**Background**

A machine builder ships machines whose servo drives run on 165 V three-phase. Its customers' factory supplies range from 220 to 460 V. It needs one three-phase, open-frame, air-cooled isolating transformer to serve them all. The unit is bolted to the steel floor of a locked, ventilated cabinet. About 600 are needed a year.

**Goals**

- Deliver 5 kVA continuously at 165 V ±5%, from no load to full load, on supplies of 220, 240, 380, 415, 440 and 460 V, 50/60 Hz.
- Let an installer select the supply voltage with a screwdriver alone.
- Lose no more than 280 W at full load.
- Keep the windings' average temperature at or below 120 °C in 40 °C air.
- Carry a three-pole output breaker, 54 mm wide, on a 35 x 7.5 mm rail to IEC 60715. Clipping it on presses with 50 N.
- Cost no more than €700 to make.

**Constraints**

- Size, before the breaker is fitted: 400 mm long, 220 mm deep and 400 mm high at most.
- Mass: 70 kg at most.
- The cabinet floor has four M8 bolts on 305 x 130 mm.
- The unit is lifted by four hooks with 10 mm tips, pulling vertically.
- Supply wires are up to 4 mm², with or without ferrules. Each connection must stand the 60 N pull of IEC 60947-1.
- The supply's earth wire ends in an M6 ring lug.
- Live parts of different phases, and live parts and earth, need 5.5 mm through air and 6.3 mm along surfaces.
- The insulation between supply side, output side and earth must stand 3 kV for one minute.
- The cabinet is the touch guard, so IP00 is accepted.

The designer's answer:

**What six supplies ask of one unit**

At 165 V the output current is 5,000 / (√3 x 165) = 17.5 A. The input current runs from 13.1 A at 220 V to 6.3 A at 460 V. The lowest supply therefore sizes the first turns, and the highest sets the number of turns.

**One core with three limbs**

Three single-phase cores are the first alternative. With a 60 mm limb on each side of a 60 mm window, each is 180 mm long. A row of three takes 540 mm, and the limit is 400. On a three-limb core the three fluxes cancel in the yokes and need no return limbs, so I take that.

The primaries are in star. In delta each phase would see the full line voltage and need √3 times the turns, 346 instead of 200.

The limbs are 60 x 80 mm, about 46 cm² of net iron. At 460 V a phase sees 266 V over 200 turns, or 1.33 V a turn. Peak flux density is 1.33 / (4.44 x 50 x 0.0046) = 1.30 T. A 50 mm limb would run at 1.56 T, and at 1.72 T on a supply 10% high, close to saturation. At 60 Hz the 60 mm limb runs at only 1.08 T.

The yokes are 70 mm high because the clamping studs pass through them. A 10.5 mm hole leaves 59.5 mm, nearly the limb's width.

The sheet is M270-35A, 0.35 mm thick. Punching both windows out of a 300 x 300 mm sheet would scrap 19,200 of 90,000 mm², or 21%. The cost aim rules that out. Straight strips are sheared from slit coil instead, with one square and one mitred end on the outer limbs and yokes. The joints change place every seven sheets, so limbs and yokes lap.

**Four layers of primary in two wires**

The taps are at 96, 104, 165, 180, 191 and 200 turns. Each gives 1.32 to 1.33 V a turn, so the output hardly changes from one supply to another.

Only the first 96 turns carry 13.1 A. They are 2.65 mm wire, at 2.4 A/mm². The other 104 are 2.24 mm wire, at 3.1 A/mm² on the 240 V tap and under 2 on the higher ones. This saves 3 x 104 x 0.37 m x 1.6 mm² of copper, about 1.6 kg a unit, and also serves the cost aim. The secondary has 74 turns of 2.8 mm wire at 2.8 A/mm².

Four turns of aramid paper, 1 mm in all, separate the windings. The paper overhangs the primary by 6 mm at each end, and the secondary stops 18 mm short of the paper's ends. The surface path between windings is thus 6 + 1 + 18 = 25 mm. Glass tape fills these ends. The upper bands are taped over the leads, so a pull on a lead doesn't reach the turns.

Each coil sits on a moulded PA6-GF30 bobbin, 159 mm high in a 160 mm window. Four G10 wedges grip each limb, two from each end. Between neighbouring windings 11 mm stays open for air, though the bobbins' flanges come within 1 mm of each other.

**A frame that must not become a winding**

Four M8 studs squeeze the yokes between folded 2 mm steel feet and top clamps. Two bare studs and the clamps would close a ring through the iron, and any flux through it would drive a current. All four therefore run in glass-epoxy sleeves. Three have a fibre washer behind, and only the upper left one has wide steel washers at both ends, to bond the two top clamps.

The front foot needs earthing too. A bond through the lower yoke would form a ring with the cabinet's steel floor. The M6 bonding stud runs under the iron instead, in a V notch 18 mm deep. A wire from the earth stud on the rear foot goes up to the left upper stud.

The 12 mm lifting holes sit at 336 mm centres, beyond the core's ends, so a hook can pass through. Each takes 155 N. At the stud, 66 mm away, bending is 155 x 66 / 1,560 mm³ = 6.6 MPa.

On the hooks, limbs, coils and lower yoke would hang on the lapped joints alone, held by friction and varnish. With the feet they weigh 49 kg, and they could drop. Four hangers, 10 x 3 mm, therefore join the top clamps to the feet, each with an M4 screw at either end. Clamps and feet are 384 mm long, so that the hangers pass outside the bobbins. Bare steel hangers would close a ring round the iron through the bonded clamps and feet, so these are glass-epoxy. Each can take its share of 49 x 9.81 / 4 = 120 N at 120 / (5.5 x 3) = 7.3 MPa across a screw hole.

**Eighteen taps under screws**

Bought rail terminals would fit, but they would put a second screw joint in every tap. My own poles are 8 mm wide and have a copper bar that ends in a fork. The tap wire is soldered there, and only the supply wire is under a screw. The M3 screw stands on the bar and lifts a steel cage, which presses the wire up against the bar. Nothing turns on the wire, and full travel is 4 mm in eight turns.

The housings clip on a 2 mm steel strip held by the upper studs. From the bar's back to the strip is 11.5 - 5.2 = 6.3 mm.

**A rail over the right-hand stud**

A folded bridge stands on the right upper stud and carries the breaker's rail. Its rear leg is insulated, since stud and bridge would otherwise ring part of the yoke. Under 50 N at mid-span the bending moment is 50 x 113 / 4 = 1,410 N·mm. Across the two screw holes that gives 101 MPa, below the 140 MPa at which DC01 may start to yield.

**Processes for 600 a year**

- **Sheet steel:** feet, clamps and bridge are laser-cut and folded, then zinc-plated; the strip is cut flat. No press tools are needed. Inside bend radii are one thickness.
- **Plastic:** 1,800 bobbins and 10,800 poles a year justify moulds. The bobbin needs two slides and 0.5° of draft. The housing's pockets all open to one side, which the next pole or an end plate shuts.
- **Cages and bars:** both are formed from strip on a multi-slide machine.
- **Wedges, hangers and sleeves:** these are sawn from laminate and tube, and the hangers are drilled.
- **Bought:** studs, nuts, washers, screws, lugs, rail, label and cable ties. The ties are ETFE because they go through the varnish bake.

**Order of assembly**

1. Wind the coils, stack the limbs with the bottom yoke, and lower the coils on.
2. Lace in the top yoke, drive the wedges, and fit sleeves, feet, clamps, studs and hangers.
3. Solder the star points, tie the leads, then dip in varnish and bake.
4. Fit the bonding wire, bridge and strip.
5. Clip on the poles, solder the taps in their forks from the front, and snap on the covers.

**Check against the brief**

- **Output voltage:** to be tested. It is 170 V unloaded and an estimated 165 V loaded.
- **Six supplies, screwdriver only:** met, with one pole per voltage and phase.
- **Loss:** to be tested. The windings lose 3 x (13.1² x 0.126 + 17.5² x 0.110) = 166 W hot at 220 V. With leads and iron the estimate is 252 W.
- **Winding temperature:** to be tested. A rise of about 65 K would give 105 °C.
- **Breaker rail and 50 N:** met, at 101 MPa.
- **Cost:** not costed, so €700 isn't shown. Materials, bought parts, labour and the moulds' share must be priced before release.
- **Size:** met, at about 384 x 195 x 360 mm with the leads, against 400 x 220 x 400.
- **Mass:** met, at 62 kg against 70.
- **Floor bolts:** met, with 10 x 20 mm slots on 305 x 130 mm.
- **Lifting:** the hooks fit the 12 mm holes, and the clamps see 6.6 MPa. The lift itself is to be tested, as limbs, coils and lower yoke hang on the lapped joints, held by friction and varnish. If these slip, the four hangers carry the 49 kg at 7.3 MPa.
- **Supply wires:** size met, with an entry narrowing to 3.7 mm square for a 4 mm² ferrule of about 3.2 mm. The 60 N pull is to be tested, as the strip may give about 0.6 mm, and so is the steel cage at full screw torque. At 0.5 N·m the M3 screw presses with about 830 N, and the cage's 1 mm floor sees 830 x 5.2 / 8 / 1 mm³ = 540 MPa. DC01 yields well below that, so the cage must be thicker or of harder steel.
- **Earth lug:** met, under its own nut on the M6 earth stud.
- **Air and surface distances:** not met at the strip. Its 6.3 mm has no margin along surfaces, and the bar's 0.1 mm of play can cut it to 6.2, a miss. The housing must hold the bar further from the strip. Between poles I estimate 6.9 mm, a path still to be traced with tolerances.
- **3 kV:** to be tested.

Some weak spots remain. The covers are open below for the leads, so a thin probe could reach a fork, and unused taps are live. The brief's IP00 allows both in the locked cabinet. Taps may be changed only with the supply locked off. The solid output leads have little length to spare at the breaker. This stays open: the buyer has yet to name the breaker, and its terminals must set the leads' length.

design.py (build123d, millimetres) builds the pieces and their assembly, and ends with product, the parts list, where each made piece names the folder of its shop programs. Its other words: bodies: what moves as one, the first standing still; joins: how the copies of a body hold; joints: a tree, each at 0 in the pose drawn; stops: copies that meet at the end of a range; couples: gears, screws, belts and cables; order: each copy with the way it comes from, and how far; show: about six seconds of the product at work; in_place: wound, tied or threaded where it sits; yearly: how many are made in a year; spec: the ratings, loads, sizes and flows of such a product; tools: tool points with their payload; harnesses: wires and cables with their ends, holds and runs, cut to length. Part 1 of 2:

FILE: design.py
"""Three-phase open-frame transformer, 5 kVA, star-star, 220 to 460 V in, 165 V out."""
from math import pi, radians, sqrt, tan

from build123d import *


DRAFT = 0.5
SLOPE = tan(radians(DRAFT))
STANDING = (Align.CENTER, Align.CENTER, Align.MIN)
HANGING = (Align.CENTER, Align.CENTER, Align.MAX)

# Core
LIMB, LIMB_PITCH, YOKE, WINDOW_H, STACK = 60, 120, 70, 160, 80
CORE_L, CORE_H, CORE_Z = 2 * LIMB_PITCH + LIMB, 2 * YOKE + WINDOW_H, 1
CORE_TOP = CORE_Z + CORE_H
LIMB_X = (-LIMB_PITCH, 0, LIMB_PITCH)
LAMINATION, PACKET = 0.35, 2.5  # square and mitred joints change place every seven sheets
STAGGER = 0.3  # the yoke strips' square ends stop a little short of the limbs' edges

# Clamps
CLAMP_L, CLAMP_T, LIP = 384, 2, 10
FOOT_W, FOOT_H, CHANNEL_H = 50, 58, 50
FIXING_X, FIXING_Y, FIXING_SLOT = 305, 130, (20, 10)  # centres and slots for four M8 bolts
LIFT_PITCH, LIFT_HOLE = 336, 12
STUD_X, STUD_HOLE = 102, 10.5
LOW_Z, HIGH_Z = CORE_Z + YOKE / 2, CORE_TOP - CHANNEL_H / 2
HANGER_X, HANGER_W, HANGER_T, HANGER_END, HANGER_SCREW = 187, 10, 3, 10, (4, 10, 8, 3.1)  # holes, washers and nuts are as on the rail

# Studs and what sits on them: washers are bore, outside, thickness; nuts are thread, flats, height
STUD_D, LOW_STUD_L, HIGH_STUD_L, HIGH_STUD_FRONT = 8, 115, 145, 71
WIDE_WASHER, WASHER, LOCK_WASHER, NUT = (STUD_HOLE, 22, 1.5), (8.4, 16, 1.6), (8.1, 14.8, 2), (STUD_D, 13, 6.8)
SPACER = (8.4, 24, 2)
SLEEVE_D, SLEEVE_WALL, SLEEVE_REACH = 10, 0.8, 1  # sleeves pass through the sheet and on into the wide washers
SLEEVE_L = STACK + 2 * (CLAMP_T + SLEEVE_REACH)

# Earth stud M6 and the ring lugs of the bonding wire (hole, eye, length)
EARTH_L, EARTH_WASHER, EARTH_LOCK, EARTH_NUT = 25, (6.4, 12, 1.6), (6.1, 11.8, 1.6), (6, 10, 5.2)
FOOT_LUG, CLAMP_LUG, LUG_T, BARREL = (6.5, 11, 16), (8.4, 14, 19), 1, (3.6, 5.6, 6)
LINK_L, LINK_Z, LINK_NOTCH, LINK_HOLE = 95, 11, 18, 7  # the stud that bonds the feet passes under the iron, in a V notch

# Bridge and hat rail (IEC 60715 TH 35 x 7.5) for the output breaker
BRIDGE_W, BRIDGE_T, BRIDGE_UP, BRIDGE_DOWN, CLEARANCE_HOLE = 30, 2, 49, 20, 9
BRIDGE_SLEEVE_L = BRIDGE_T + 2 * SLEEVE_REACH
RAIL_L, RAIL_W, RAIL_TROUGH, RAIL_H, RAIL_T, RAIL_SLOT, RAIL_SLOT_PITCH = 54, 35, 27, 7.5, 1, (15, 5.3), 25
RAIL_SCREW_PITCH, RAIL_HOLE, RAIL_WASHER = 15, 4.5, (4.3, 9, 0.5)
RAIL_SCREW, RAIL_NUT = (4, 8, 8, 3.1), (4, 7, 3.2)  # screws are thread, length, head, head height
RAIL_Z = HIGH_Z + BRIDGE_UP

# Terminal strip; its steel also earths the bridge
STRIP_L, STRIP_T, STRIP_UP, STRIP_DOWN = 240, 2, 18, 12
CATCH_W, CATCH_H, CATCH_DROP, BARB, PLAY = 4, 3, 11, 1, 0.1

# Seats along a stud, from the middle of the core
WEB_Y = STACK / 2 + CLAMP_T
WASHER_Y = WEB_Y + WIDE_WASHER[2]
LOCK_Y = WASHER_Y + WASHER[2]
NUT_Y = LOCK_Y + LOCK_WASHER[2]
BRIDGE_Y = NUT_Y + NUT[2]
REAR_LEG_Y = BRIDGE_Y + WASHER[2] + WIDE_WASHER[2]
STRIP_Y = BRIDGE_Y + BRIDGE_T
STRIP_FACE = STRIP_Y + STRIP_T

# Bobbin
BORE_W, BORE_D, BORE_R = LIMB + 1, STACK + 1, 1
EYE_W, EYE_D, EYE_R = 68, 89, 6  # outside of the tube
COIL_H, FLANGE_T, RIB_H, RIB_T = 148, 3, 2.5, 2.5
FLANGE_W, FLANGE_D, FLANGE_R, LEDGE, LEDGE_STEP = 119, 140, 15, 13, 0.6
SLOTS, SLOT_PITCH, SLOT_W, TAG_HOLE = 5, 16, 4.5, 2
SLOT_X = [(k - SLOTS // 2) * SLOT_PITCH for k in range(SLOTS)]
BOBBIN_H = COIL_H + 2 * (FLANGE_T + RIB_H)
COIL_Z = CORE_Z + YOKE + BOBBIN_H / 2
FLANGE_Z = COIL_Z + COIL_H / 2 + FLANGE_T

# Four wedges a coil, driven against each other from both ends into seats of their own slope
WEDGE_W, WEDGE_L, WEDGE_T, WEDGE_ANGLE, WEDGE_PROUD, WEDGE_DRIVE = 30, 50, 1.8, 2, 5, 1
WEDGE_RISE = BOBBIN_H / 2 + WEDGE_PROUD - WEDGE_L / 2

# Coil: the build of each layer from the tube outward
MAIN, TAPPED, BARRIER, SECONDARY, WRAP = 6, 5.5, 1, 6.5, 1
PRIMARY = MAIN + TAPPED
BULGE = 4  # the tap leads rise side by side in the front of the tap winding
END_H = 6  # the barrier overhangs the primary so far at each end
MARGIN_H, MARGIN_PROUD = 18, 0.4
TAPS = {220: 96, 240: 104, 380: 165, 415: 180, 440: 191, 460: 200}  # line volts: turns
SECONDARY_TURNS, PRIMARY_WIRE, TAP_WIRE, SECONDARY_WIRE = 74, 2.65, 2.24, 2.8
VA, VOLTS_OUT, HZ = 5000, 165, 50

# Terminal pole for wire to 4 mm2, about the crossing of wire and screw; its neighbour or an end plate shuts its open side
POLE_W, POLE_WALL, POLE_FRONT, POLE_SEAT, POLE_UP, POLE_DOWN = 8, 1.6, 5.5, 11.5, 15, 17
POLE_CREST, POLE_EDGE, ENTRY, THROAT = 5, 1.2, (5, 6.5), 3.7
SEAM_DROP, SEAM_ANGLE, COVER_BACK, COVER_HEEL = 5, 22, 9, 4
CLIP_T, RIM, TONGUE, TONGUE_L, TONGUE_Y, LAP, DRIVER_HOLE = 3, 1.2, 0.8, 12.5, 6.2, 3, 4.6
HOOK_T, HOOK_Y, HOOK_L, HOOK_BARB = 0.9, 1, 1.5, 0.6  # the cover's catch
OPEN_X = (POLE_W - POLE_WALL) / 2
SHUT_X = OPEN_X - POLE_W
PARTING_X = SHUT_X + TONGUE + PLAY
CLIP_Y = POLE_SEAT + STRIP_T + PLAY
POLE_RISE = 4  # wire entry above the strip's edge
POLE_Y, POLE_Z = -STRIP_FACE - POLE_SEAT, HIGH_Z + STRIP_UP + POLE_RISE
POLE_BLOCKS = ((-79, 1), (-68, 6), (-17, 2), (8, 9))  # first pole's place, poles
POLE_X = [x + k * POLE_W for x, count in POLE_BLOCKS for k in range(count)]

# Its clamp: the captive screw stands on the current bar and lifts the cage, and the wire in it, against the bar
POLE_SCREW, POLE_SCREW_PITCH, CAGE_LIFT = (3, 8, 5.6, 2.4), 0.5, 4
BAR_W, BAR_T, BAR_Y, FORK_W, FORK_L, FORK_DROP, FORK_SLOT = 3.8, 1.2, 4.6, 5.4, 5.7, 13.5, PRIMARY_WIRE + 0.15
CAGE_W, CAGE_L, CAGE_T, CAGE_R, FLAP_GAP = 6.2, 6, 1, 0.5, 0.2
BAR_TOP, CAGE_FLOOR = CAGE_LIFT / 2 + BAR_T, -CAGE_LIFT / 2 - PLAY
CAGE_TOP = BAR_TOP + 2 * (FLAP_GAP + CAGE_T)
SCREW_SHUT = 360 * CAGE_LIFT / POLE_SCREW_PITCH

# Plates on the top yoke
PLATE, PLATE_X = (120, 70, 0.5), 20
LABEL, LABEL_X = (85, 28, 0.2), -95

# Leads: the solid winding wire in yellow class F glass sleeving for 4 kV, bent by hand
LEAD_D, LEAD_PITCH, LEAD_BEND = 4.2, 4.5, 10
PRIMARY_TOP, SECONDARY_TOP = COIL_Z + COIL_H / 2 - END_H, COIL_Z + COIL_H / 2 - MARGIN_H
MAIN_Y, TAP_Y, SECONDARY_Y = (EYE_D + MAIN) / 2, EYE_D / 2 + PRIMARY, 61.5  # the secondary's keep away from the barrier's edge
TAP_EXITS = [(SLOT_X[0], -MAIN_Y), *[(x, -TAP_Y) for x in SLOT_X]]  # the two lowest taps share a slot
PRIMARY_START, SECONDARY_START, SECONDARY_END = (SLOT_X[3], MAIN_Y), (SLOT_X[0], SECONDARY_Y), (SLOT_X[4], SECONDARY_Y)
LEAD_Z = FLANGE_Z + 8.5  # a lead that has turned out of its slot
OVER_Z = LEAD_Z + LEAD_PITCH
ARCH_Z, ARCH_STEP, KNEE_Z, KNEE_STEP = FLANGE_Z + 6.5, 2, FLANGE_Z + 3.5, 4  # the taps' tiers, over the slots and under the poles
SLANT_Z, SLANT_RISE = FLANGE_Z + 2, 12  # the middle coil's taps slant forward to their poles
STAR_X, STAR_Y = 50, 52  # the star points lie left and right of the middle, the primary's on this lane
TAILS = (((121, -77, 250), (96, -92, 305), (84, -96, 346), (86, -92, 360)),  # the free ends of the outputs U, V and W
         ((126, -79, 245), (101, -95, 303), (89, -100, 343), (93, -98, 356)),
         ((130, -82, 240), (107, -97, 308), (103, -101, 338), (104, -103, 355)))

# Each cable tie goes through the top flange, round a web and round one, two or three leads
TIE_W, TIE_T, TIE_HEAD, TIE_Y, TIE_INSET, BUNDLE_D = 2.5, 1, 4, (25, -35), 2, {1: LEAD_D, 2: 7.5, 3: 7.8}
TIE_X, STAR_TIE_X, TIE_WEB, TIE_SLOT = -42, -55, 3.6, (3, 1.4)
LOOM_X, LOOM_Y = LIMB_PITCH + (FLANGE_W - TIE_WEB) / 2 - TIE_INSET, (FLANGE_D - TIE_WEB) / 2
LOOM_Z = {leads: FLANGE_Z + d / 2 + (TIE_T if leads == 3 else 0) for leads, d in BUNDLE_D.items()}  # three lie on the strap

# The bonding wire snaps into a keyhole in the rear edge of each flange
KEYHOLE, KEYHOLE_D, KEYHOLE_THROAT, BOND_LENGTHS = (44, 67), 4.1, 3.2, (90, 151, 48)
CLAMP_LUG_ANGLE = 30  # the upper lug hangs toward the keyhole


def foot_profile():
    """Middle line of the sheet (y, z): top lip, web, sole, toe."""
    m = CLAMP_T / 2
    return [(LIP, FOOT_H - m), (m, FOOT_H - m), (m, m), (FOOT_W - m, m), (FOOT_W - m, LIP)]


def channel_profile():
    m, z = CLAMP_T / 2, (CHANNEL_H - CLAMP_T) / 2
    return [(LIP, z), (m, z), (m, -z), (LIP, -z)]


def bridge_profile():
    back, front, z = REAR_LEG_Y + BRIDGE_T / 2, -BRIDGE_Y - BRIDGE_T / 2, BRIDGE_UP - BRIDGE_T / 2
    return [(back, -BRIDGE_DOWN), (back, z), (front, z), (front, -BRIDGE_DOWN)]


def rail_profile():
    y, low, high = (RAIL_TROUGH - RAIL_T) / 2, RAIL_T / 2, RAIL_H - RAIL_T / 2
    return [(-RAIL_W / 2, high), (-y, high), (-y, low), (y, low), (y, high), (RAIL_W / 2, high)]


def flange_profile(front, back):
    """Drafted inner face of a bobbin flange (y, z), with the step to its front ledge."""
    edge = FLANGE_D / 2
    return [(y, COIL_H / 2 + abs(y) * SLOPE + step)
            for y, step in ((front, LEDGE_STEP), (-edge, LEDGE_STEP), (-edge, 0), (0, 0), (back, 0))]


def cage_profile():
    """A loop whose two ends lap over each other and share the thread."""
    side, tip = (CAGE_W - CAGE_T) / 2, CAGE_W / 2 - CAGE_T - FLAP_GAP
    floor, top = CAGE_FLOOR - CAGE_T / 2, CAGE_TOP - CAGE_T / 2
    under = top - CAGE_T - FLAP_GAP
    return [(tip, under), (-side, under), (-side, floor), (side, floor), (side, top), (-CAGE_W / 2, top)]


def bar_profile():
    top = BAR_TOP - BAR_T / 2
    return [(-CAGE_L / 2, top), (BAR_Y, top), (BAR_Y, -FORK_DROP), (-CAGE_L / 2, -FORK_DROP)]


def bent(profile, t, length, radius):
    """Sheet bent along x."""
    with BuildPart() as sheet:
        with BuildSketch(Plane.YZ):
            with BuildLine():
                FilletPolyline(profile, radius=radius + t / 2)
            trace(line_width=t)
        extrude(amount=length / 2, both=True)
    return sheet.part


def folded(profile, t, length):
    """Bent with an inside radius of one thickness, and its free corners rounded."""
    with BuildPart() as sheet:
        add(bent(profile, t, length, t))
        corners = [Vector(end * length / 2, *profile[k]) for end in (-1, 1) for k in (0, -1)]
        fillet([sheet.edges().sort_by_distance(corner)[0] for corner in corners], t)
    return sheet.part


def packets(first):
    """The rear faces of every second packet of sheets."""
    return [Plane.XZ.offset(k * PACKET - STACK / 2) for k in range(first, round(STACK / PACKET), 2)]


def limb(point):
    """Each strip has one square and one mitred end, and is turned about in every second packet."""
    with BuildPart() as stack:
        Box(LIMB, STACK, WINDOW_H)
        for first, end in enumerate((1, -1)):
            with BuildSketch(*packets(first)), Locations((0, end * WINDOW_H / 2)):
                Polygon((-LIMB / 2, 0), (LIMB / 2, 0), (point, end * (LIMB / 2 + point)), align=None)
            extrude(amount=PACKET)
    return stack.part


def make_outer_limb():
    return limb(LIMB / 2)


def make_middle_limb():
    return limb(0)


def yoke(stud_z):
    """It stands on the windows, lapped with the limbs; both studs pass through every strip."""
    with BuildPart() as corner:
        add(Pos(LIMB_PITCH, 0, -WINDOW_H / 2) * make_outer_limb())
        with BuildSketch(*packets(1)), Locations((CORE_L / 2, YOKE / 2)):
            Rectangle(2 * STAGGER, YOKE)
        extrude(amount=PACKET)
    with BuildPart() as stack:
        with BuildSketch(Plane.XZ):
            Rectangle(CORE_L, YOKE, align=(Align.CENTER, Align.MIN))
            with Locations((0, stud_z)), GridLocations(2 * STUD_X, 0, 2, 1):
                Circle(STUD_HOLE / 2, mode=Mode.SUBTRACT)
        extrude(amount=STACK / 2, both=True)
        add([corner.part, Rot(Z=180) * corner.part, Pos(Z=-WINDOW_H / 2) * make_middle_limb()], mode=Mode.SUBTRACT)
    return stack.part


def make_yoke():
    return yoke(YOKE - CHANNEL_H / 2)


def make_bottom_yoke():
    with BuildPart() as stack:
        add(yoke(CORE_Z + YOKE - LOW_Z))
        with BuildSketch(Plane.XZ):
            Polygon((-LINK_NOTCH, YOKE), (0, YOKE - LINK_NOTCH), (LINK_NOTCH, YOKE), align=None)
        extrude(amount=STACK / 2, both=True, mode=Mode.SUBTRACT)
    return stack.part


def make_front_foot():
    with BuildPart() as foot:
        add(folded(foot_profile(), CLAMP_T, CLAMP_L))
        with BuildSketch(Plane.XZ), Locations((0, LOW_Z)):
            with GridLocations(2 * STUD_X, 0, 2, 1):
                Circle(STUD_HOLE / 2)
            with GridLocations(2 * HANGER_X, 0, 2, 1):
                Circle(RAIL_HOLE / 2)
        extrude(amount=-CLAMP_T, mode=Mode.SUBTRACT)
        with BuildSketch(), Locations((0, (FIXING_Y - STACK) / 2)), GridLocations(FIXING_X, 0, 2, 1):
            SlotOverall(*FIXING_SLOT, rotation=90)
        extrude(amount=CLAMP_T, mode=Mode.SUBTRACT)
    return foot.part


def make_rear_foot():
    with BuildPart() as foot:
        add(make_front_foot())
        with BuildSketch(Plane.XZ):
            with Locations((0, LOW_Z)):
                Circle(EARTH_NUT[0] / 2)  # seat of the earth stud
            with Locations((0, LINK_Z)):
                Circle(LINK_HOLE / 2)
        extrude(amount=-CLAMP_T, mode=Mode.SUBTRACT)
    return foot.part


def make_top_clamp():
    with BuildPart() as clamp:
        add(folded(channel_profile(), CLAMP_T, CLAMP_L))
        with BuildSketch(Plane.XZ):
            with GridLocations(2 * STUD_X, 0, 2, 1):
                Circle(STUD_HOLE / 2)
            with GridLocations(LIFT_PITCH, 0, 2, 1):
                Circle(LIFT_HOLE / 2)
            with GridLocations(2 * HANGER_X, 0, 2, 1):
                Circle(RAIL_HOLE / 2)
        extrude(amount=-CLAMP_T, mode=Mode.SUBTRACT)
    return clamp.part


def make_hanger():
    """It ties a top clamp to a foot; being laminate, it closes no ring round the iron."""
    with BuildPart() as hanger:
        with BuildSketch():
            Rectangle(HANGER_W, HIGH_Z - LOW_Z + 2 * HANGER_END)
            with GridLocations(0, HIGH_Z - LOW_Z, 1, 2):
                Circle(RAIL_HOLE / 2, mode=Mode.SUBTRACT)
        extrude(amount=HANGER_T)
    return hanger.part


def make_bridge():
    with BuildPart() as bridge:
        add(folded(bridge_profile(), BRIDGE_T, BRIDGE_W))
        for fork, reach in ((CLEARANCE_HOLE, STACK), (STUD_HOLE, -STACK)):  # the rear fork takes a sleeve
            with BuildSketch(Plane.XZ):
                SlotCenterPoint((0, -BRIDGE_DOWN), (0, 0), fork)
            extrude(amount=reach, mode=Mode.SUBTRACT)
        with Locations((0, 0, BRIDGE_UP)), GridLocations(RAIL_SCREW_PITCH, 0, 2, 1):
            Hole(RAIL_HOLE / 2)
    return bridge.part


def make_rail():
    with BuildPart() as rail:
        add(bent(rail_profile(), RAIL_T, RAIL_L, 0.8))
        with BuildSketch(), GridLocations(RAIL_SLOT_PITCH, 0, 2, 1):
            SlotOverall(*RAIL_SLOT)
        extrude(amount=RAIL_T, mode=Mode.SUBTRACT)
    return rail.part


def wedge_thickness(along):
    """Measured from the wedge's middle toward its head."""
    return WEDGE_T + along * tan(radians(WEDGE_ANGLE))


def make_wedge():
    tip, head = -WEDGE_L / 2, WEDGE_L / 2
    with BuildPart() as wedge:
        with BuildSketch(Plane.YZ):
            Polygon((tip, 0), (head, 0), (head, wedge_thickness(head)), (tip, wedge_thickness(tip)), align=None)
        extrude(amount=WEDGE_W / 2, both=True)
    return wedge.part


def make_bobbin():
    back, face = FLANGE_D / 2, COIL_H / 2 + FLANGE_T
    front, x, y = -back - LEDGE, EYE_W / 2 - EYE_D / 2 * SLOPE, EYE_D / 2
    with BuildPart() as bobbin:
        with BuildSketch(Plane.XY.offset(face)) as flange:
            with Locations((0, -LEDGE / 2)):
                Rectangle(FLANGE_W, FLANGE_D + LEDGE)
            fillet(flange.vertices().group_by(Axis.Y)[-1], FLANGE_R)
            fillet(flange.vertices().group_by(Axis.Y)[0], 2)
            with GridLocations(SLOT_PITCH, EYE_D + back + 1, SLOTS, 2):  # lead slots
                SlotOverall(back, SLOT_W, rotation=90, mode=Mode.SUBTRACT)
            with Locations((0, front + LEDGE / 2)), GridLocations(SLOT_PITCH, 0, SLOTS + 1, 1):
                Circle(TAG_HOLE / 2, mode=Mode.SUBTRACT)
            with Locations((0, back - FLANGE_R / 2)), GridLocations(FLANGE_W - FLANGE_R, 0, 2, 1):
                Circle(TAG_HOLE / 2, mode=Mode.SUBTRACT)
            with Locations(KEYHOLE):
                Circle(KEYHOLE_D / 2, mode=Mode.SUBTRACT)
                Rectangle(KEYHOLE_THROAT, KEYHOLE_D, align=(Align.CENTER, Align.MIN), mode=Mode.SUBTRACT)
            fillet(flange.vertices().sort_by_distance((KEYHOLE[0], back))[:2], 1)  # its lead-in
        extrude(amount=-FLANGE_T)
        with BuildSketch(Plane.YZ):
            Polygon((front, 0), (back, 0), *flange_profile(front, back)[::-1], align=None)
        extrude(amount=FLANGE_W, both=True, mode=Mode.SUBTRACT)
        with BuildSketch() as tube:
            Polygon((EYE_W / 2, 0), (x, y), (-x, y), (-EYE_W / 2, 0), (-x, -y), (x, -y), align=None)
            fillet(tube.vertices().filter_by(lambda v: abs(v.Y) > 1), EYE_R)
        extrude(amount=BOBBIN_H / 2)
        with BuildSketch(*[Plane.YZ.offset(at + SLOT_PITCH / 2) for at in SLOT_X[:-1]]):  # ribs between the slots
            Polygon((-back, face), (back, face), (y, face + RIB_H), (-y, face + RIB_H), align=None)
        extrude(amount=RIB_T / 2, both=True)
        with BuildSketch():
            RectangleRounded(BORE_W, BORE_D, BORE_R)
        extrude(amount=BOBBIN_H, taper=-DRAFT, mode=Mode.SUBTRACT)
        with BuildSketch():  # seats of the wedges
            Rectangle(WEDGE_W, STACK + 2 * wedge_thickness(-WEDGE_RISE - WEDGE_DRIVE))
        extrude(amount=BOBBIN_H, taper=-WEDGE_ANGLE, mode=Mode.SUBTRACT)
        mirror(about=Plane.XY)
        with BuildSketch(Plane.XY.offset(face)):
            inset = TIE_WEB + TIE_SLOT[1] / 2
            with Locations((TIE_X, back - inset), *[Location((FLANGE_W / 2 - inset, at), 90) for at in TIE_Y]):
                Rectangle(*TIE_SLOT)
            with Locations((STAR_TIE_X, STAR_Y)), GridLocations(0, TIE_WEB + TIE_SLOT[1], 1, 2):
                Rectangle(*TIE_SLOT)
        extrude(amount=-FLANGE_T, mode=Mode.SUBTRACT)
    return bobbin.part


def coil_layer(under, build, height):
    """A layer wound over what lies on the bobbin's tube already."""
    with BuildPart() as layer:
        with BuildSketch():
            for out, mode in ((under + build, Mode.ADD), (under, Mode.SUBTRACT)):
                bulge = BULGE if out > MAIN else 0
                with Locations((0, -bulge / 2)):
                    RectangleRounded(EYE_W + 2 * out, EYE_D + 2 * out + bulge, EYE_R + out, mode=mode)
        extrude(amount=height / 2, both=True)
    return layer.part


def make_primary():
    return coil_layer(0, MAIN, COIL_H - 2 * END_H)


def make_tap_winding():
    return coil_layer(MAIN, TAPPED, COIL_H - 2 * END_H)


def make_end_band():
    return coil_layer(0, PRIMARY, END_H)


def bedded(band, exits):
    """An upper band is taped over the leads that cross it, and so anchors them"""
    with BuildPart() as part:
        add(band)
        with Locations(exits):
            Hole(SLOT_W / 2)
    return part.part


def make_upper_end_band():
    return bedded(make_end_band(), [PRIMARY_START, *TAP_EXITS])


def make_barrier():
    return coil_layer(PRIMARY, BARRIER, COIL_H)


def make_secondary():
    return coil_layer(PRIMARY + BARRIER, SECONDARY, COIL_H - 2 * MARGIN_H)


def make_wrap():
    return coil_layer(PRIMARY + BARRIER + SECONDARY, WRAP, COIL_H - 2 * MARGIN_H)


def make_margin():
    """Packing at each end of the secondary: it braces the turns and gives the creepage to the primary."""
    return coil_layer(PRIMARY + BARRIER, SECONDARY + WRAP + MARGIN_PROUD, MARGIN_H)


def make_upper_margin():
    return bedded(make_margin(), [SECONDARY_START, SECONDARY_END])


def flat(length, width, t):
    with BuildPart() as plate:
        with BuildSketch():
            RectangleRounded(length, width, 2)
        extrude(amount=t)
    return plate.part


def make_rating_plate():
    return flat(*PLATE)


def make_strip():
    with BuildPart() as strip:
        with BuildSketch():
            with Locations((0, (STRIP_UP - STRIP_DOWN) / 2)):
                RectangleRounded(STRIP_L, STRIP_UP + STRIP_DOWN, 2)
            with GridLocations(2 * STUD_X, 0, 2, 1):
                Circle(CLEARANCE_HOLE / 2, mode=Mode.SUBTRACT)
            with Locations([(x + SHUT_X + CATCH_W / 2, STRIP_UP - CATCH_DROP - CATCH_H / 2) for x in (*POLE_X, POLE_X[-1] + POLE_W)]):
                Rectangle(CATCH_W + 3 * PLAY, CATCH_H + 4 * PLAY, mode=Mode.SUBTRACT)  # a window for each pole's barb, and one spare
        extrude(amount=STRIP_T)
    return strip.part


def seam(y, below=0):
    """A point (y, z) on the slanted joint between a terminal's housing and its cover."""
    return y, -SEAM_DROP - (y + POLE_FRONT) * tan(radians(SEAM_ANGLE)) - below


def housing_outline():
    """Seen from the side; the clip at its back straddles the carrier strip."""
    back, tip = CLIP_Y + CLIP_T, -POLE_RISE - CATCH_DROP - CATCH_H
    return [seam(-POLE_FRONT), seam(POLE_SEAT), (POLE_SEAT, -POLE_RISE), (CLIP_Y, -POLE_RISE), (CLIP_Y, tip),
            (back - RIM, tip), (back, -2 * POLE_RISE), (back, 0), (POLE_CREST, POLE_UP),
            (POLE_EDGE - POLE_FRONT, POLE_UP), (-POLE_FRONT, POLE_UP - POLE_EDGE)]


def cover_outline(gap):
    return [seam(-POLE_FRONT, gap), (-POLE_FRONT, -POLE_DOWN), (COVER_BACK - COVER_HEEL, -POLE_DOWN),
            (COVER_BACK, COVER_HEEL - POLE_DOWN), seam(COVER_BACK, gap)]


def across(outline, start, end, taper=0):
    """An outline (y, z) extruded across a pole."""
    with BuildPart() as prism:
        with BuildSketch(Plane.YZ.offset(start)):
            Polygon(*outline, align=None)
        extrude(amount=end - start, taper=taper)
    return prism.part


def tongue(x):
    with BuildPart() as rib, Locations((x, TONGUE_Y, BAR_TOP + RIM)):
        Box(2 * TONGUE, RIM, TONGUE_L, align=HANGING)
    return rib.part


def clamp_room():
    """Room for cage and bar; the screw's head is shut in between the roof and a shelf that takes the screwdriver's push."""
    width, head = CAGE_L + 2 * PLAY, BAR_TOP + POLE_SCREW[1]
    bar_front, bar_back = BAR_Y - BAR_T / 2 - PLAY, BAR_Y + BAR_T / 2 + PLAY
    with BuildPart() as room:
        with BuildSketch(Plane.YZ.offset(-OPEN_X)):
            for wide, low, high in ((width, CAGE_FLOOR - CAGE_T, head - RIM), (POLE_SCREW[0] + 2 * PLAY, 0, head),
                                    (POLE_SCREW[2] + 2 * PLAY, head - PLAY, head + POLE_SCREW[3] + 2 * PLAY)):
                with Locations((0, low)):
                    Rectangle(wide, high - low, align=(Align.CENTER, Align.MIN))
            Polygon((0, BAR_T), (bar_front, BAR_T), (bar_front, -FORK_DROP), (bar_back, -FORK_DROP),
                    (bar_back, BAR_TOP + PLAY), (0, BAR_TOP + PLAY), align=None)
        extrude(amount=2 * OPEN_X, taper=-DRAFT)
    return room.part


def funnel():
    """The wire entry narrows to less than the open cage."""
    with BuildPart() as entry:
        for y, size in ((POLE_FRONT, ENTRY), (CAGE_L / 2 + PLAY, (THROAT, THROAT))):
            with BuildSketch(Plane.XZ.offset(y)):
                Rectangle(*size)
        loft()
    return entry.part


def make_housing():
    catch, hook, hook_end = -POLE_RISE - CATCH_DROP, -SEAM_DROP - HOOK_T - 2 * PLAY, HOOK_Y + HOOK_L + 2 * PLAY
    near, far, seat = CAGE_L / 2 + POLE_WALL, TONGUE_Y + TONGUE, POLE_SEAT - POLE_WALL
    neck, step, roof = CLIP_T - POLE_RISE, BAR_TOP + POLE_WALL, POLE_UP - 2 * RIM
    with BuildPart() as housing:
        with BuildSketch(Plane.YZ.offset(SHUT_X)):
            Polygon(*housing_outline(), align=None)
            with Locations((TONGUE_Y, 0)):  # this groove slides down over the neighbour's tongue
                Rectangle(RIM + 2 * PLAY, 2 * POLE_DOWN, mode=Mode.SUBTRACT)
        extrude(amount=PARTING_X - SHUT_X)
        add([across(housing_outline(), PARTING_X, OPEN_X, DRAFT), tongue(OPEN_X)])
        # Barb for the strip, and a fin that laps the cover's seam
        add(across([(CLIP_Y + PLAY, catch), (CLIP_Y - BARB, catch), (CLIP_Y - BARB, catch - BARB / 2), (CLIP_Y + PLAY, catch - CATCH_H)],
                   SHUT_X, SHUT_X + CATCH_W))
        add(across([seam(0, -RIM), seam(0, LAP), seam(COVER_BACK, LAP), seam(COVER_BACK, -RIM)], PARTING_X, -OPEN_X))
        # Hollow back, slot for the cover's hook, and the screwdriver's hole
        add(across([seam(far, -POLE_WALL), seam(seat, -POLE_WALL), (seat, neck), (CLIP_Y + RIM, neck),
                    (near, roof), (near, step), (far, step)], -OPEN_X, OPEN_X, -DRAFT), mode=Mode.SUBTRACT)
        add(across([(-POLE_FRONT, -SEAM_DROP), seam(-HOOK_Y, RIM), (-HOOK_Y, hook), (HOOK_Y - PLAY, hook),
                    (HOOK_Y - PLAY, hook - HOOK_BARB), (hook_end, hook - HOOK_BARB), (hook_end, HOOK_BARB - SEAM_DROP)],
                   -OPEN_X, OPEN_X, -DRAFT), mode=Mode.SUBTRACT)
        with Locations((0, 0, POLE_UP)):
            Hole(DRIVER_HOLE / 2, POLE_WALL)
        add([clamp_room(), funnel()], mode=Mode.SUBTRACT)
    return housing.part


def make_end_plate():
    with BuildPart() as plate:
        add([across(housing_outline(), SHUT_X, -OPEN_X), across(cover_outline(0), PARTING_X, -OPEN_X)])
        add(tongue(SHUT_X), mode=Mode.SUBTRACT)  # a shear joint, drawn as welded
    return plate.part


def hook_relief():
    """The cover's hook lies inside the housing's side wall, which so keeps the cover from sliding off sideways."""
    return across([seam(-POLE_FRONT, PLAY), seam(COVER_BACK, PLAY), (COVER_BACK, 0), (-POLE_FRONT, 0)], SHUT_X, PLAY - OPEN_X)


def make_cover():
    """Snaps on from the front, over the soldered fork."""
    top, inside, lip = -SEAM_DROP - PLAY, POLE_WALL - POLE_FRONT, -LEAD_D / 2 - 2 * PLAY
    under, end = top - HOOK_T, HOOK_Y + HOOK_L
    with BuildPart() as cover:
        add(across([(-POLE_FRONT, top), (-POLE_FRONT, -POLE_DOWN), (lip, -POLE_DOWN), (lip, RIM - POLE_DOWN), (inside, RIM - POLE_DOWN),
                    (inside, under), (HOOK_Y, under), (HOOK_Y, under - HOOK_BARB), (end, under + 2 * PLAY), (end, top)],
                   SHUT_X + TONGUE, OPEN_X - PLAY, DRAFT))
        add(hook_relief(), mode=Mode.SUBTRACT)
        add(across(cover_outline(PLAY), SHUT_X, SHUT_X + TONGUE))
    return cover.part


def make_cage():
    with BuildPart() as cage:
        add(bent(cage_profile(), CAGE_T, CAGE_L, CAGE_R))
        Cylinder(POLE_SCREW[0] / 2, CAGE_TOP, align=STANDING, mode=Mode.SUBTRACT)
    return cage.part


def make_bar():
    """The tap lead is laid into the fork from the front, pinched and soldered."""
    with BuildPart() as bar:
        add(bent(bar_profile(), BAR_T, BAR_W, BAR_T))
        with Locations((0, (FORK_L - CAGE_L) / 2, -FORK_DROP)):
            Box(FORK_W, FORK_L, BAR_T)
        with BuildSketch(Plane.XY.offset(-FORK_DROP)):
            SlotCenterPoint((0, -CAGE_L / 2), (0, 0), FORK_SLOT)
        extrude(amount=BAR_T, both=True, mode=Mode.SUBTRACT)
    return bar.part


def ring(bore, outside, height):
    with BuildPart() as part:
        Cylinder(outside / 2, height, align=STANDING)
        Hole(bore / 2)
    return part.part


def make_sleeve():
    return ring(SLEEVE_D - 2 * SLEEVE_WALL, SLEEVE_D, SLEEVE_L)


def make_bridge_sleeve():
    return ring(SLEEVE_D - 2 * SLEEVE_WALL, SLEEVE_D, BRIDGE_SLEEVE_L)


def make_lug(hole, eye, length):
    bore, outside, barrel = BARREL
    with BuildPart() as lug:
        with BuildSketch():
            Circle(eye / 2)
            Rectangle(length - barrel, bore, align=(Align.MIN, Align.CENTER))
            Circle(hole / 2, mode=Mode.SUBTRACT)
        extrude(amount=LUG_T)
        with BuildSketch(Plane.YZ.offset(length)), Locations((0, outside / 2)):
            Circle(outside / 2)
            Circle(bore / 2, mode=Mode.SUBTRACT)
        extrude(amount=-barrel)
    return lug.part


def make_nut(thread, flats, height):
    with BuildPart() as nut:
        Cylinder(0.6 * flats, height, align=STANDING)
        chamfer(nut.edges().filter_by(GeomType.CIRCLE), 0.09 * flats)
        with BuildSketch():
            RegularPolygon(flats / 2, 6, major_radius=False)
        extrude(amount=height, mode=Mode.INTERSECT)
        Hole(thread / 2)
    return nut.part


def make_stud(thread, length, align=HANGING):
    with BuildPart() as stud:
        Cylinder(thread / 2, length, align=align)
    return stud.part


def make_screw(thread, length, head, height):
    with BuildPart() as screw:
        Cylinder(head / 2, height, align=STANDING)
        fillet(screw.edges().sort_by(Axis.Z)[-1], height / 2)
        Cylinder(thread / 2, length, align=HANGING)
        with BuildSketch(Plane.XY.offset(height)), PolarLocations(0, 2, angular_range=180):
            Rectangle(thread, thread / 5)
        extrude(amount=-height / 2, mode=Mode.SUBTRACT)
    return screw.part


def make_tie(leads, inset=0):
    """About the middle of its leads, which lie so far inside the web."""
    r, neck = BUNDLE_D[leads] / 2, LOOM_Z[leads] - FLANGE_Z + FLANGE_T
    with BuildPart() as tie:
        with BuildSketch(Plane.XZ):
            with Locations((0, r + TIE_HEAD / 2)):
                Rectangle(TIE_HEAD, TIE_HEAD)
            for out, mode in ((TIE_T, Mode.ADD), (0, Mode.SUBTRACT)):
                Circle(r + out, mode=mode)
                with Locations((inset, -neck / 2)):
                    RectangleRounded(TIE_WEB + PLAY + 2 * out, neck + 2 * out, TIE_T / 2 + out, mode=mode)
        extrude(amount=TIE_W / 2, both=True)
    return tie.part


def bent_length(corners):
    legs = [Vector(b) - Vector(a) for a, b in zip(corners, corners[1:])]
    turns = [radians(a.get_angle(b)) for a, b in zip(legs, legs[1:])]
    return round(sum(leg.length for leg in legs) - LEAD_BEND * sum(2 * tan(turn / 2) - turn for turn in turns))


def dressed(name, after, ends, holds, wires, single, loom=()):
    """Each way runs from an end or hold, round its corners, to the next. In a loom too each lead keeps its own sleeve."""
    at = {key: spot["at"] for key, spot in (ends | holds).items()}
    runs = [{"via": [a, bent_length([at[a], *corners, at[b]]), *corners, b], "dressed": True, **cover}
            for ways, cover in ((single, {"cover": "yellow sleeve"}), (loom, {})) for a, *corners, b in ways]
    return {"name": name, "after": after, "ends": ends, "holds": holds, "runs": runs, "wires": wires}


def lead(net, start, end, wire, line_volts):
    return [net, f"{start}.1", f"{end}.1", f"{pi / 4 * wire ** 2:.1f} mm2 enamelled glass-sleeved yellow", round(VA / sqrt(3) / line_volts, 1)]


def coil_end(winding, n, spot):
    top = SECONDARY_TOP if winding == "Secondary" else PRIMARY_TOP
    return {"on": f"{winding} winding-{n}", "by": "lead", "at": (LIMB_X[n - 1] + spot[0], spot[1], top), "out": ABOVE}


def over(end, z):
    return *end["at"][:2], z


def tied(*names):
    return {name: {"by": name, "at": TIES[name][1], "along": TIES[name][2]} for name in names}


def tap_leads(n, phase):
    """Six taps, through the front slots to the forks. Those of the outer coils run in tiers, the innermost behind the others."""
    # The tap winding's start is brazed to the primary's end inside the coil, so each fork takes one wire
    ends, ways, wires = {}, [], []
    for tap, (volts, spot) in enumerate(zip(TAPS, TAP_EXITS)):
        number = (n - 1) * len(TAPS) + tap + 1
        start, pole, to = f"{phase}{volts}", f"pole {number}", POLE_X[number - 1]
        winding, wire = ("Tap", TAP_WIRE) if tap else ("Primary", PRIMARY_WIRE)
        ends[start] = coil_end(winding, n, spot)
        ends[pole] = {"on": f"Terminal bar-{number}", "by": "solder", "at": (to, POLE_Y, POLE_Z - FORK_DROP), "out": BELOW}
        if phase == "V":
            z = SLANT_Z if tap else LEAD_Z
            corners = [over(ends[start], z), (to, POLE_Y, z + SLANT_RISE)]
        elif tap:
            tier = SLOTS - tap if phase == "U" else tap - 1
            corners = [over(ends[start], ARCH_Z + tier * ARCH_STEP), (to, POLE_Y, KNEE_Z + tier * KNEE_STEP)]
        else:
            tier = SLOTS - 1 if phase == "U" else 0
            corners = [over(ends[start], LEAD_Z), (to, -TAP_Y, KNEE_Z + tier * KNEE_STEP), (to, POLE_Y, HIGH_Z - STRIP_DOWN)]
        ways.append([start, *corners, pole])
        wires.append(lead(f"1{start}", start, pole, wire, volts))
    return dressed(f"Taps {phase}", f"@pole {len(POLE_X)}", ends, {}, wires, ways)


def star(winding, net, wire, line_volts, spot, lane, z):
    """Ends and wires of a star point, and the ways of its two nearer starts."""
    # The three bared starts are soldered into a copper ferrule on the clamped unit, and two glass sleeves are pushed over it
    ends = {f"{phase} start": coil_end(winding, n, spot) for n, phase in PHASES.items()}
    wires = [lead(net, start, "star", wire, line_volts) for start in ends]
    (x, y), (side, near) = spot, (1, "W start") if spot[0] < 0 else (-1, "U start")
    near_x, joint, step = x + side * LIMB_PITCH, side * STAR_X, side * LEAD_BEND
    ends["star"] = {"by": "splice", "at": (joint, lane, z), "along": SIDE, "fitted_in_place": True}
    return ends, wires, [[near, (near_x, y, z), (near_x - 2.5 * step, lane, z), "star"],
                         ["V start", (x, y, z), (joint - 2 * step, y, z), (joint - step, lane, z), "star"]]


def primary_star():
    """It keeps to its own lane next to the yoke, apart from the secondaries' leads"""
    ends, wires, ways = star("Primary", "1N", PRIMARY_WIRE, min(TAPS), PRIMARY_START, STAR_Y, LEAD_Z)
    tie = "Star cable tie-1"
    x, y, z = TIES[tie][1]
    ways += [["W start", over(ends["W start"], LEAD_Z), (x + 3 * LEAD_BEND, MAIN_Y, LEAD_Z), (x + LEAD_BEND, y, z), tie],
             [tie, (x - LEAD_BEND, y, z), (x - 3 * LEAD_BEND, y, LEAD_Z), "star"]]
    return dressed("Primary star", CLAMPED, ends, tied(tie), wires, ways)


def secondary_leads():
    """Star point and outputs. These gather along the flanges' edges, go round the right limb, and stand ready for the breaker on the rail."""
    ends, wires, ways = star("Secondary", "2N", SECONDARY_WIRE, VOLTS_OUT, SECONDARY_START, LOOM_Y, OVER_Z)
    (first, second, third, fourth, _), rear, side = TIES, LOOM_Z[2], LOOM_Z[3]
    for (n, phase), (*tail, tip) in zip(PHASES.items(), TAILS):
        end, out, z = f"{phase} end", f"{phase} output", side + (2.5 - n) * LEAD_PITCH
        ends[end] = coil_end("Secondary", n, SECONDARY_END)
        ends[out] = {"by": "open", "at": tip, "out": list(Vector(tail[-1]) - Vector(tip))}  # solid wire: the breaker takes it bared
        ways.append([fourth, (LOOM_X, TIE_Y[1] - 1.5 * LEAD_BEND, z), (LOOM_X - LEAD_BEND, -FLANGE_D / 2, z), *tail, out])
        wires.append(lead(f"2{phase}", end, out, SECONDARY_WIRE, VOLTS_OUT))
    holds = tied(first, second, third, fourth) | {"branch": {"at": (-LEAD_BEND, LOOM_Y, rear), "along": SIDE}}
    for name, z, tie in (("U start", OVER_Z, first), ("U end", LEAD_Z, first), ("V end", LEAD_Z, second)):
        x = holds[tie]["at"][0]
        ways.append([name, over(ends[name], z), (x - 2.5 * LEAD_BEND, SECONDARY_Y, z), (x - LEAD_BEND, LOOM_Y, rear), tie])
    corner = (LOOM_X, TIE_Y[0] + 1.5 * LEAD_BEND, side)
    ways += [["W end", over(ends["W end"], OVER_Z), corner, third], ["branch", (0, LOOM_Y, rear), (LEAD_BEND, LOOM_Y, OVER_Z), "star"]]
    loom = [[first, "branch"], ["branch", second], [second, (LOOM_X - FLANGE_R, LOOM_Y, rear), corner, third], [third, fourth]]
    return dressed("Secondary", CLAMPED, ends, holds, wires, ways, loom)


def lug_end(stud, lug, ring_size, place, length):
    mouth = Plane(place * Pos(length, 0, BARREL[1] / 2))
    return {"on": stud, "drawn": lug, "by": ring_size, "at": list(mouth.origin), "out": list(mouth.x_dir)}


def bonding_wire():
    """Lead wire for 155 C, from the earth stud to the left upper stud; the left coil's flanges hold it off the winding"""
    x, y, (first, middle, last) = KEYHOLE[0] - LIMB_PITCH, KEYHOLE[1], BOND_LENGTHS
    return {"name": "Earth bond", "after": "Clamp lug-1",
            "ends": {"foot": lug_end("Earth stud-1", "Foot lug-1", "ring M6", FOOT_LUG_AT, FOOT_LUG[2]),
                     "clamp": lug_end("Upper stud-1", "Clamp lug-1", "ring M8", CLAMP_LUG_AT, CLAMP_LUG[2])},
            "holds": {name: {"by": "Bobbin-1", "at": (x, y, COIL_Z + end * (COIL_H + FLANGE_T) / 2), "along": ABOVE}
                      for name, end in (("lower keyhole", -1), ("upper keyhole", 1))},
            "runs": [["foot", first, "lower keyhole", middle, "upper keyhole", last, (x, FLANGE_D / 2, CORE_TOP - CHANNEL_H), "clamp"]],
            "wires": [["PE", "foot.1", "clamp.1", "4 mm2 XLPE flex green-yellow"]]}


def on_studs(y, places, side=-1):
    """Places on the studs at y from the core's middle, z outward; side is -1 in front and 1 behind."""
    return [Location((x, side * y, z), (-90 * side, 0, 0)) for x, z in places]


def both_ends(y):
    return on_studs(y, STUDS) + on_studs(y, STUDS, 1)


def copies(name, last, first=1):
    return [f"{name}-{k}" for k in range(first, last + 1)]


def put(names, way, travel=40):
    return {"put": names, "from": way, "travel": travel}

ABOVE, BELOW, FRONT, BACK, SIDE = [0, 0, 1], [0, 0, -1], [0, -1, 0], [0, 1, 0], [1, 0, 0]
LOW, HIGH = ([(-STUD_X, z), (STUD_X, z)] for z in (LOW_Z, HIGH_Z))
STUDS, LEFT, RIGHT = LOW + HIGH, HIGH[:1], HIGH[1:]
# No metal ring may close round the iron, not even through the cabinet's floor: only the left upper stud has steel washers at both ends.
# The other studs, and the bridge's rear leg, are insulated behind
FIBRE_WASHERS = on_studs(WEB_Y, LOW + RIGHT, 1) + on_studs(BRIDGE_Y + WASHER[2], RIGHT, 1) + on_studs(REAR_LEG_Y + BRIDGE_T, RIGHT, 1)
WIDE_WASHERS = on_studs(WEB_Y, STUDS) + on_studs(WEB_Y, LEFT, 1)
SPACERS = on_studs(BRIDGE_Y, LEFT) + on_studs(STRIP_FACE, HIGH)
BOND, EARTH, LINK = on_studs(BRIDGE_Y, LEFT, 1) + on_studs(WEB_Y, [(0, LOW_Z), (0, LINK_Z)], 1)
FOOT_LUG_AT, CLAMP_LUG_AT = EARTH * Rot(Z=180), BOND * Rot(Z=CLAMP_LUG_ANGLE)
WASHERS = both_ends(WASHER_Y) + [BOND * Pos(Z=LUG_T), FIBRE_WASHERS[-1] * Pos(Z=WIDE_WASHER[2])]
LOCKS = [at * Pos(Z=WASHER[2]) for at in WASHERS] + on_studs(STRIP_FACE + SPACER[2], HIGH)
# The supply's earth lug goes between the two plain washers. The core's rear sheet is scraped bare under the rear foot
EARTH_WASHERS = [EARTH * Pos(Z=LUG_T + EARTH_LOCK[2] + EARTH_NUT[2] + k * EARTH_WASHER[2]) for k in (0, 1)]
EARTH_LOCKS = [EARTH * Pos(Z=LUG_T), EARTH_WASHERS[1] * Pos(Z=EARTH_WASHER[2]), LINK]
COILS = [Location((x, 0, COIL_Z)) for x in LIMB_X]
WEDGES = [at * Rot(Y=end) * Rot(Z=side) * Location((0, -STACK / 2, WEDGE_RISE), (90, 0, 0))
          for end in (0, 180) for at in COILS for side in (0, 180)]
TIES = {  # copy: coil, middle of the leads, their way
    **{f"Short cable tie-{k}": (k + 1, (x + TIE_X, LOOM_Y, LOOM_Z[2]), SIDE) for k, x in enumerate(LIMB_X[1:], 1)},
    **{f"Cable tie-{k}": (3, (LOOM_X, y, LOOM_Z[3]), FRONT) for k, y in enumerate(TIE_Y, 1)},
    "Star cable tie-1": (3, (LIMB_PITCH + STAR_TIE_X, STAR_Y, LOOM_Z[1]), SIDE)}
TIE_PLACES = [Location(at, (0, 0, 90 * way[0])) for _, at, way in TIES.values()]
CLAMPED = "Earth nut-3"  # the last nut that closes the frame
POLES = [Location((x, POLE_Y, POLE_Z)) for x in POLE_X]
END_POLES = [n for n, x in enumerate(POLE_X, 1) if x + POLE_W not in POLE_X]
RAIL_SCREWS = [Location((STUD_X + side * RAIL_SCREW_PITCH / 2, 0, RAIL_Z)) for side in (-1, 1)]
# The hangers lie against the inner faces of clamps and feet, outside the bobbins
HANGER_MIDDLES = [(x, (LOW_Z + HIGH_Z) / 2) for x in (-HANGER_X, HANGER_X)]
HANGER_ENDS = [(x, z) for z in (LOW_Z, HIGH_Z) for x in (-HANGER_X, HANGER_X)]
HANGERS = on_studs(STACK / 2 - HANGER_T, HANGER_MIDDLES) + on_studs(STACK / 2 - HANGER_T, HANGER_MIDDLES, 1)
HANGER_SCREWS = on_studs(WEB_Y, HANGER_ENDS) + on_studs(WEB_Y, HANGER_ENDS, 1)
LIMBS = ["Outer limb-1", "Middle limb-1", "Outer limb-2"]
PHASES, POLE_NUMBERS = {1: "U", 2: "V", 3: "W"}, range(1, len(POLES) + 1)
YELLOW_ZINC, RED_OXIDE = "#8c8548 zinc steel", "#4e3026 paint"

if __name__ == "__main__":
    top_clamp, bobbin, wedge, sleeve = make_top_clamp(), make_bobbin(), make_wedge(), make_sleeve()
    primary, barrier, secondary, wrap, margin = make_primary(), make_barrier(), make_secondary(), make_wrap(), make_margin()
    tap_winding, end_band, end_plate = make_tap_winding(), make_end_band(), make_end_plate()
    upper_end_band, upper_margin = make_upper_end_band(), make_upper_margin()
    housing, cover, cage, bar, pole_screw = make_housing(), make_cover(), make_cage(), make_bar(), make_screw(*POLE_SCREW)
    nut, wide_washer, washer = make_nut(*NUT), ring(*WIDE_WASHER), ring(*WASHER)
    assembly = Compound(children=[
        Location((0, 0, CORE_Z + YOKE), (180, 0, 0)) * make_bottom_yoke(),  # Bottom yoke-1
        *[Rot(Z=turn) * Pos(LIMB_PITCH, 0, CORE_Z + CORE_H / 2) * make_outer_limb() for turn in (180, 0)],  # Outer limb
        Location((0, 0, CORE_Z + CORE_H / 2)) * make_middle_limb(),  # Middle limb-1
        Location((0, 0, CORE_TOP - YOKE)) * make_yoke(),  # Core yoke-1
        Location((0, -STACK / 2, 0), (0, 0, 180)) * make_front_foot(),  # Front foot-1
        Location((0, STACK / 2, 0)) * make_rear_foot(),  # Rear foot-1
        Location((0, -STACK / 2, HIGH_Z), (0, 0, 180)) * top_clamp,  # Top clamp-1
        Location((0, STACK / 2, HIGH_Z)) * top_clamp,  # Top clamp-2
        *[at * bobbin for at in COILS],  # Bobbin
        *[at * primary for at in COILS],  # Primary winding
        *[at * tap_winding for at in COILS],  # Tap winding
        *[at * Pos(Z=(END_H - COIL_H) / 2) * end_band for at in COILS],  # End band
        *[at * Pos(Z=(COIL_H - END_H) / 2) * upper_end_band for at in COILS],  # Upper end band
        *[at * barrier for at in COILS],  # Barrier
        *[at * secondary for at in COILS],  # Secondary winding
        *[at * wrap for at in COILS],  # Outer wrap
        *[at * Pos(Z=(MARGIN_H - COIL_H) / 2) * margin for at in COILS],  # Margin band
        *[at * Pos(Z=(COIL_H - MARGIN_H) / 2) * upper_margin for at in COILS],  # Upper margin band
        *[at * wedge for at in WEDGES],  # Wedge
        *[at * sleeve for at in on_studs(-SLEEVE_L / 2, STUDS)],  # Stud sleeve
        *[at * make_stud(STUD_D, LOW_STUD_L) for at in on_studs(LOW_STUD_L / 2, LOW)],  # Lower stud
        *[at * make_stud(STUD_D, HIGH_STUD_L) for at in on_studs(HIGH_STUD_FRONT, HIGH)],  # Upper stud
        *[at * wide_washer for at in FIBRE_WASHERS],  # Fibre washer
        *[at * wide_washer for at in WIDE_WASHERS],  # Wide washer
        *[at * ring(*SPACER) for at in SPACERS],  # Spacer washer
        *[at * washer for at in WASHERS + on_studs(BRIDGE_Y, RIGHT, 1)],  # Washer
        *[at * ring(*LOCK_WASHER) for at in LOCKS],  # Lock washer
        *[at * Pos(Z=LOCK_WASHER[2]) * nut for at in LOCKS],  # Nut
        *[at * make_bridge_sleeve() for at in on_studs(REAR_LEG_Y - SLEEVE_REACH, RIGHT, 1)],  # Bridge sleeve
        Location((STUD_X, 0, HIGH_Z)) * make_bridge(),  # Bridge-1
        Location((STUD_X, 0, RAIL_Z)) * make_rail(),  # Rail-1
        *[at * Pos(Z=RAIL_T) * make_screw(*RAIL_SCREW) for at in RAIL_SCREWS],  # Rail screw
        *[at * Pos(Z=-BRIDGE_T - RAIL_WASHER[2]) * ring(*RAIL_WASHER) for at in RAIL_SCREWS],  # Rail washer
        *[at * Pos(Z=-BRIDGE_T - RAIL_WASHER[2] - RAIL_NUT[2]) * make_nut(*RAIL_NUT) for at in RAIL_SCREWS],  # Rail nut
        *[at * make_hanger() for at in HANGERS],  # Hanger
        *[at * make_screw(*HANGER_SCREW) for at in HANGER_SCREWS],  # Hanger screw
        *[at * Pos(Z=-CLAMP_T - HANGER_T - RAIL_WASHER[2]) * ring(*RAIL_WASHER) for at in HANGER_SCREWS],  # Hanger washer
        *[at * Pos(Z=-CLAMP_T - HANGER_T - RAIL_WASHER[2] - RAIL_NUT[2]) * make_nut(*RAIL_NUT) for at in HANGER_SCREWS],  # Hanger nut
        Location((0, -STRIP_Y, HIGH_Z), (90, 0, 0)) * make_strip(),  # Carrier strip-1
        *[at * housing for at in POLES],  # Terminal housing
        *[POLES[n - 1] * Pos(X=POLE_W) * end_plate for n in END_POLES],  # Terminal end plate
        *[at * cover for at in POLES],  # Terminal cover
        *[at * Rot(Z=90) * cage for at in POLES],  # Terminal cage
        *[at * bar for at in POLES],  # Terminal bar
        *[at * Pos(Z=BAR_TOP + POLE_SCREW[1]) * pole_screw for at in POLES],  # Terminal screw
        Location((0, -STACK / 2, LINK_Z), (-90, 0, 0)) * make_stud(EARTH_NUT[0], LINK_L, STANDING),  # Bonding stud-1
        Location((0, STACK / 2, LOW_Z), (-90, 0, 0)) * make_stud(EARTH_NUT[0], EARTH_L, STANDING),  # Earth stud-1
        *[at * ring(*EARTH_LOCK) for at in EARTH_LOCKS],  # Earth lock washer
        *[at * Pos(Z=EARTH_LOCK[2]) * make_nut(*EARTH_NUT) for at in EARTH_LOCKS],  # Earth nut
        *[at * ring(*EARTH_WASHER) for at in EARTH_WASHERS],  # Earth washer
        FOOT_LUG_AT * make_lug(*FOOT_LUG),  # Foot lug-1
        CLAMP_LUG_AT * make_lug(*CLAMP_LUG),  # Clamp lug-1
        Location((PLATE_X, 0, CORE_TOP)) * make_rating_plate(),  # Rating plate-1
        Location((LABEL_X, 0, CORE_TOP)) * flat(*LABEL),  # Label-1
        *[at * make_tie(2) for at in TIE_PLACES[:2]],  # Short cable tie
        *[at * make_tie(3, TIE_INSET) for at in TIE_PLACES[2:4]],  # Cable tie
        TIE_PLACES[4] * make_tie(1),  # Star cable tie-1
    ])

product = {
    "name": "Three-phase open-frame transformer, 5 kVA",
    "yearly": 600,
    "pieces": {
        # Stacks and windings are drawn as the solid rooms that they fill
        "Bottom yoke": {"folder": "bottom_yoke", "material": "electrical steel M270-35A", "finish": RED_OXIDE},
        "Outer limb": {"folder": "outer_limb", "material": "electrical steel M270-35A", "finish": RED_OXIDE},
        "Middle limb": {"folder": "middle_limb", "material": "electrical steel M270-35A", "finish": RED_OXIDE},
        "Core yoke": {"folder": "yoke", "material": "electrical steel M270-35A", "finish": RED_OXIDE},
        "Front foot": {"folder": "front_foot", "material": "steel DC01", "finish": YELLOW_ZINC},
        "Rear foot": {"folder": "rear_foot", "material": "steel DC01", "finish": YELLOW_ZINC},
        "Top clamp": {"folder": "top_clamp", "material": "steel DC01", "finish": YELLOW_ZINC},
        "Bridge": {"folder": "bridge", "material": "steel DC01", "finish": YELLOW_ZINC},
        "Bobbin": {"folder": "bobbin", "material": "PA6-GF30 V0", "finish": "#cfa95c plastic"},
        "Primary winding": {"folder": "primary", "material": "copper winding", "finish": "copper"},
        "Tap winding": {"folder": "tap_winding", "material": "copper winding", "finish": "copper"},
        "End band": {"folder": "end_band", "material": "insulation winding", "finish": "#d8cfa8 plastic"},
        "Upper end band": {"folder": "upper_end_band", "material": "insulation winding", "finish": "#d8cfa8 plastic"},
        "Barrier": {"folder": "barrier", "material": "insulation winding", "finish": "#d8cfa8 plastic"},
        "Secondary winding": {"folder": "secondary", "material": "copper winding", "finish": "copper"},
        "Outer wrap": {"folder": "wrap", "material": "insulation winding", "finish": "#23261f plastic"},
        "Margin band": {"folder": "margin", "material": "insulation winding", "finish": "#363a24 plastic"},
        "Upper margin band": {"folder": "upper_margin", "material": "insulation winding", "finish": "#363a24 plastic"},
        "Wedge": {"folder": "wedge", "material": "G10 laminate", "finish": "#85875c plastic"},
        "Hanger": {"folder": "hanger", "material": "G10 laminate", "finish": "#85875c plastic"},
        "Stud sleeve": {"folder": "sleeve", "material": "filament-wound GRP", "finish": "#85875c plastic"},
        "Bridge sleeve": {"folder": "bridge_sleeve", "material": "filament-wound GRP", "finish": "#85875c plastic"},
        "Carrier strip": {"folder": "strip", "material": "steel DC01", "finish": YELLOW_ZINC},
        "Terminal housing": {"folder": "housing", "material": "PA6 V0", "finish": "#e07a28 plastic"},
        "Terminal end plate": {"folder": "end_plate", "material": "PA6 V0", "finish": "#e07a28 plastic"},
        "Terminal cover": {"folder": "cover", "material": "PA6 V0", "finish": "#e07a28 plastic"},
        "Terminal cage": {"folder": "cage", "material": "steel DC01", "finish": "zinc steel"},
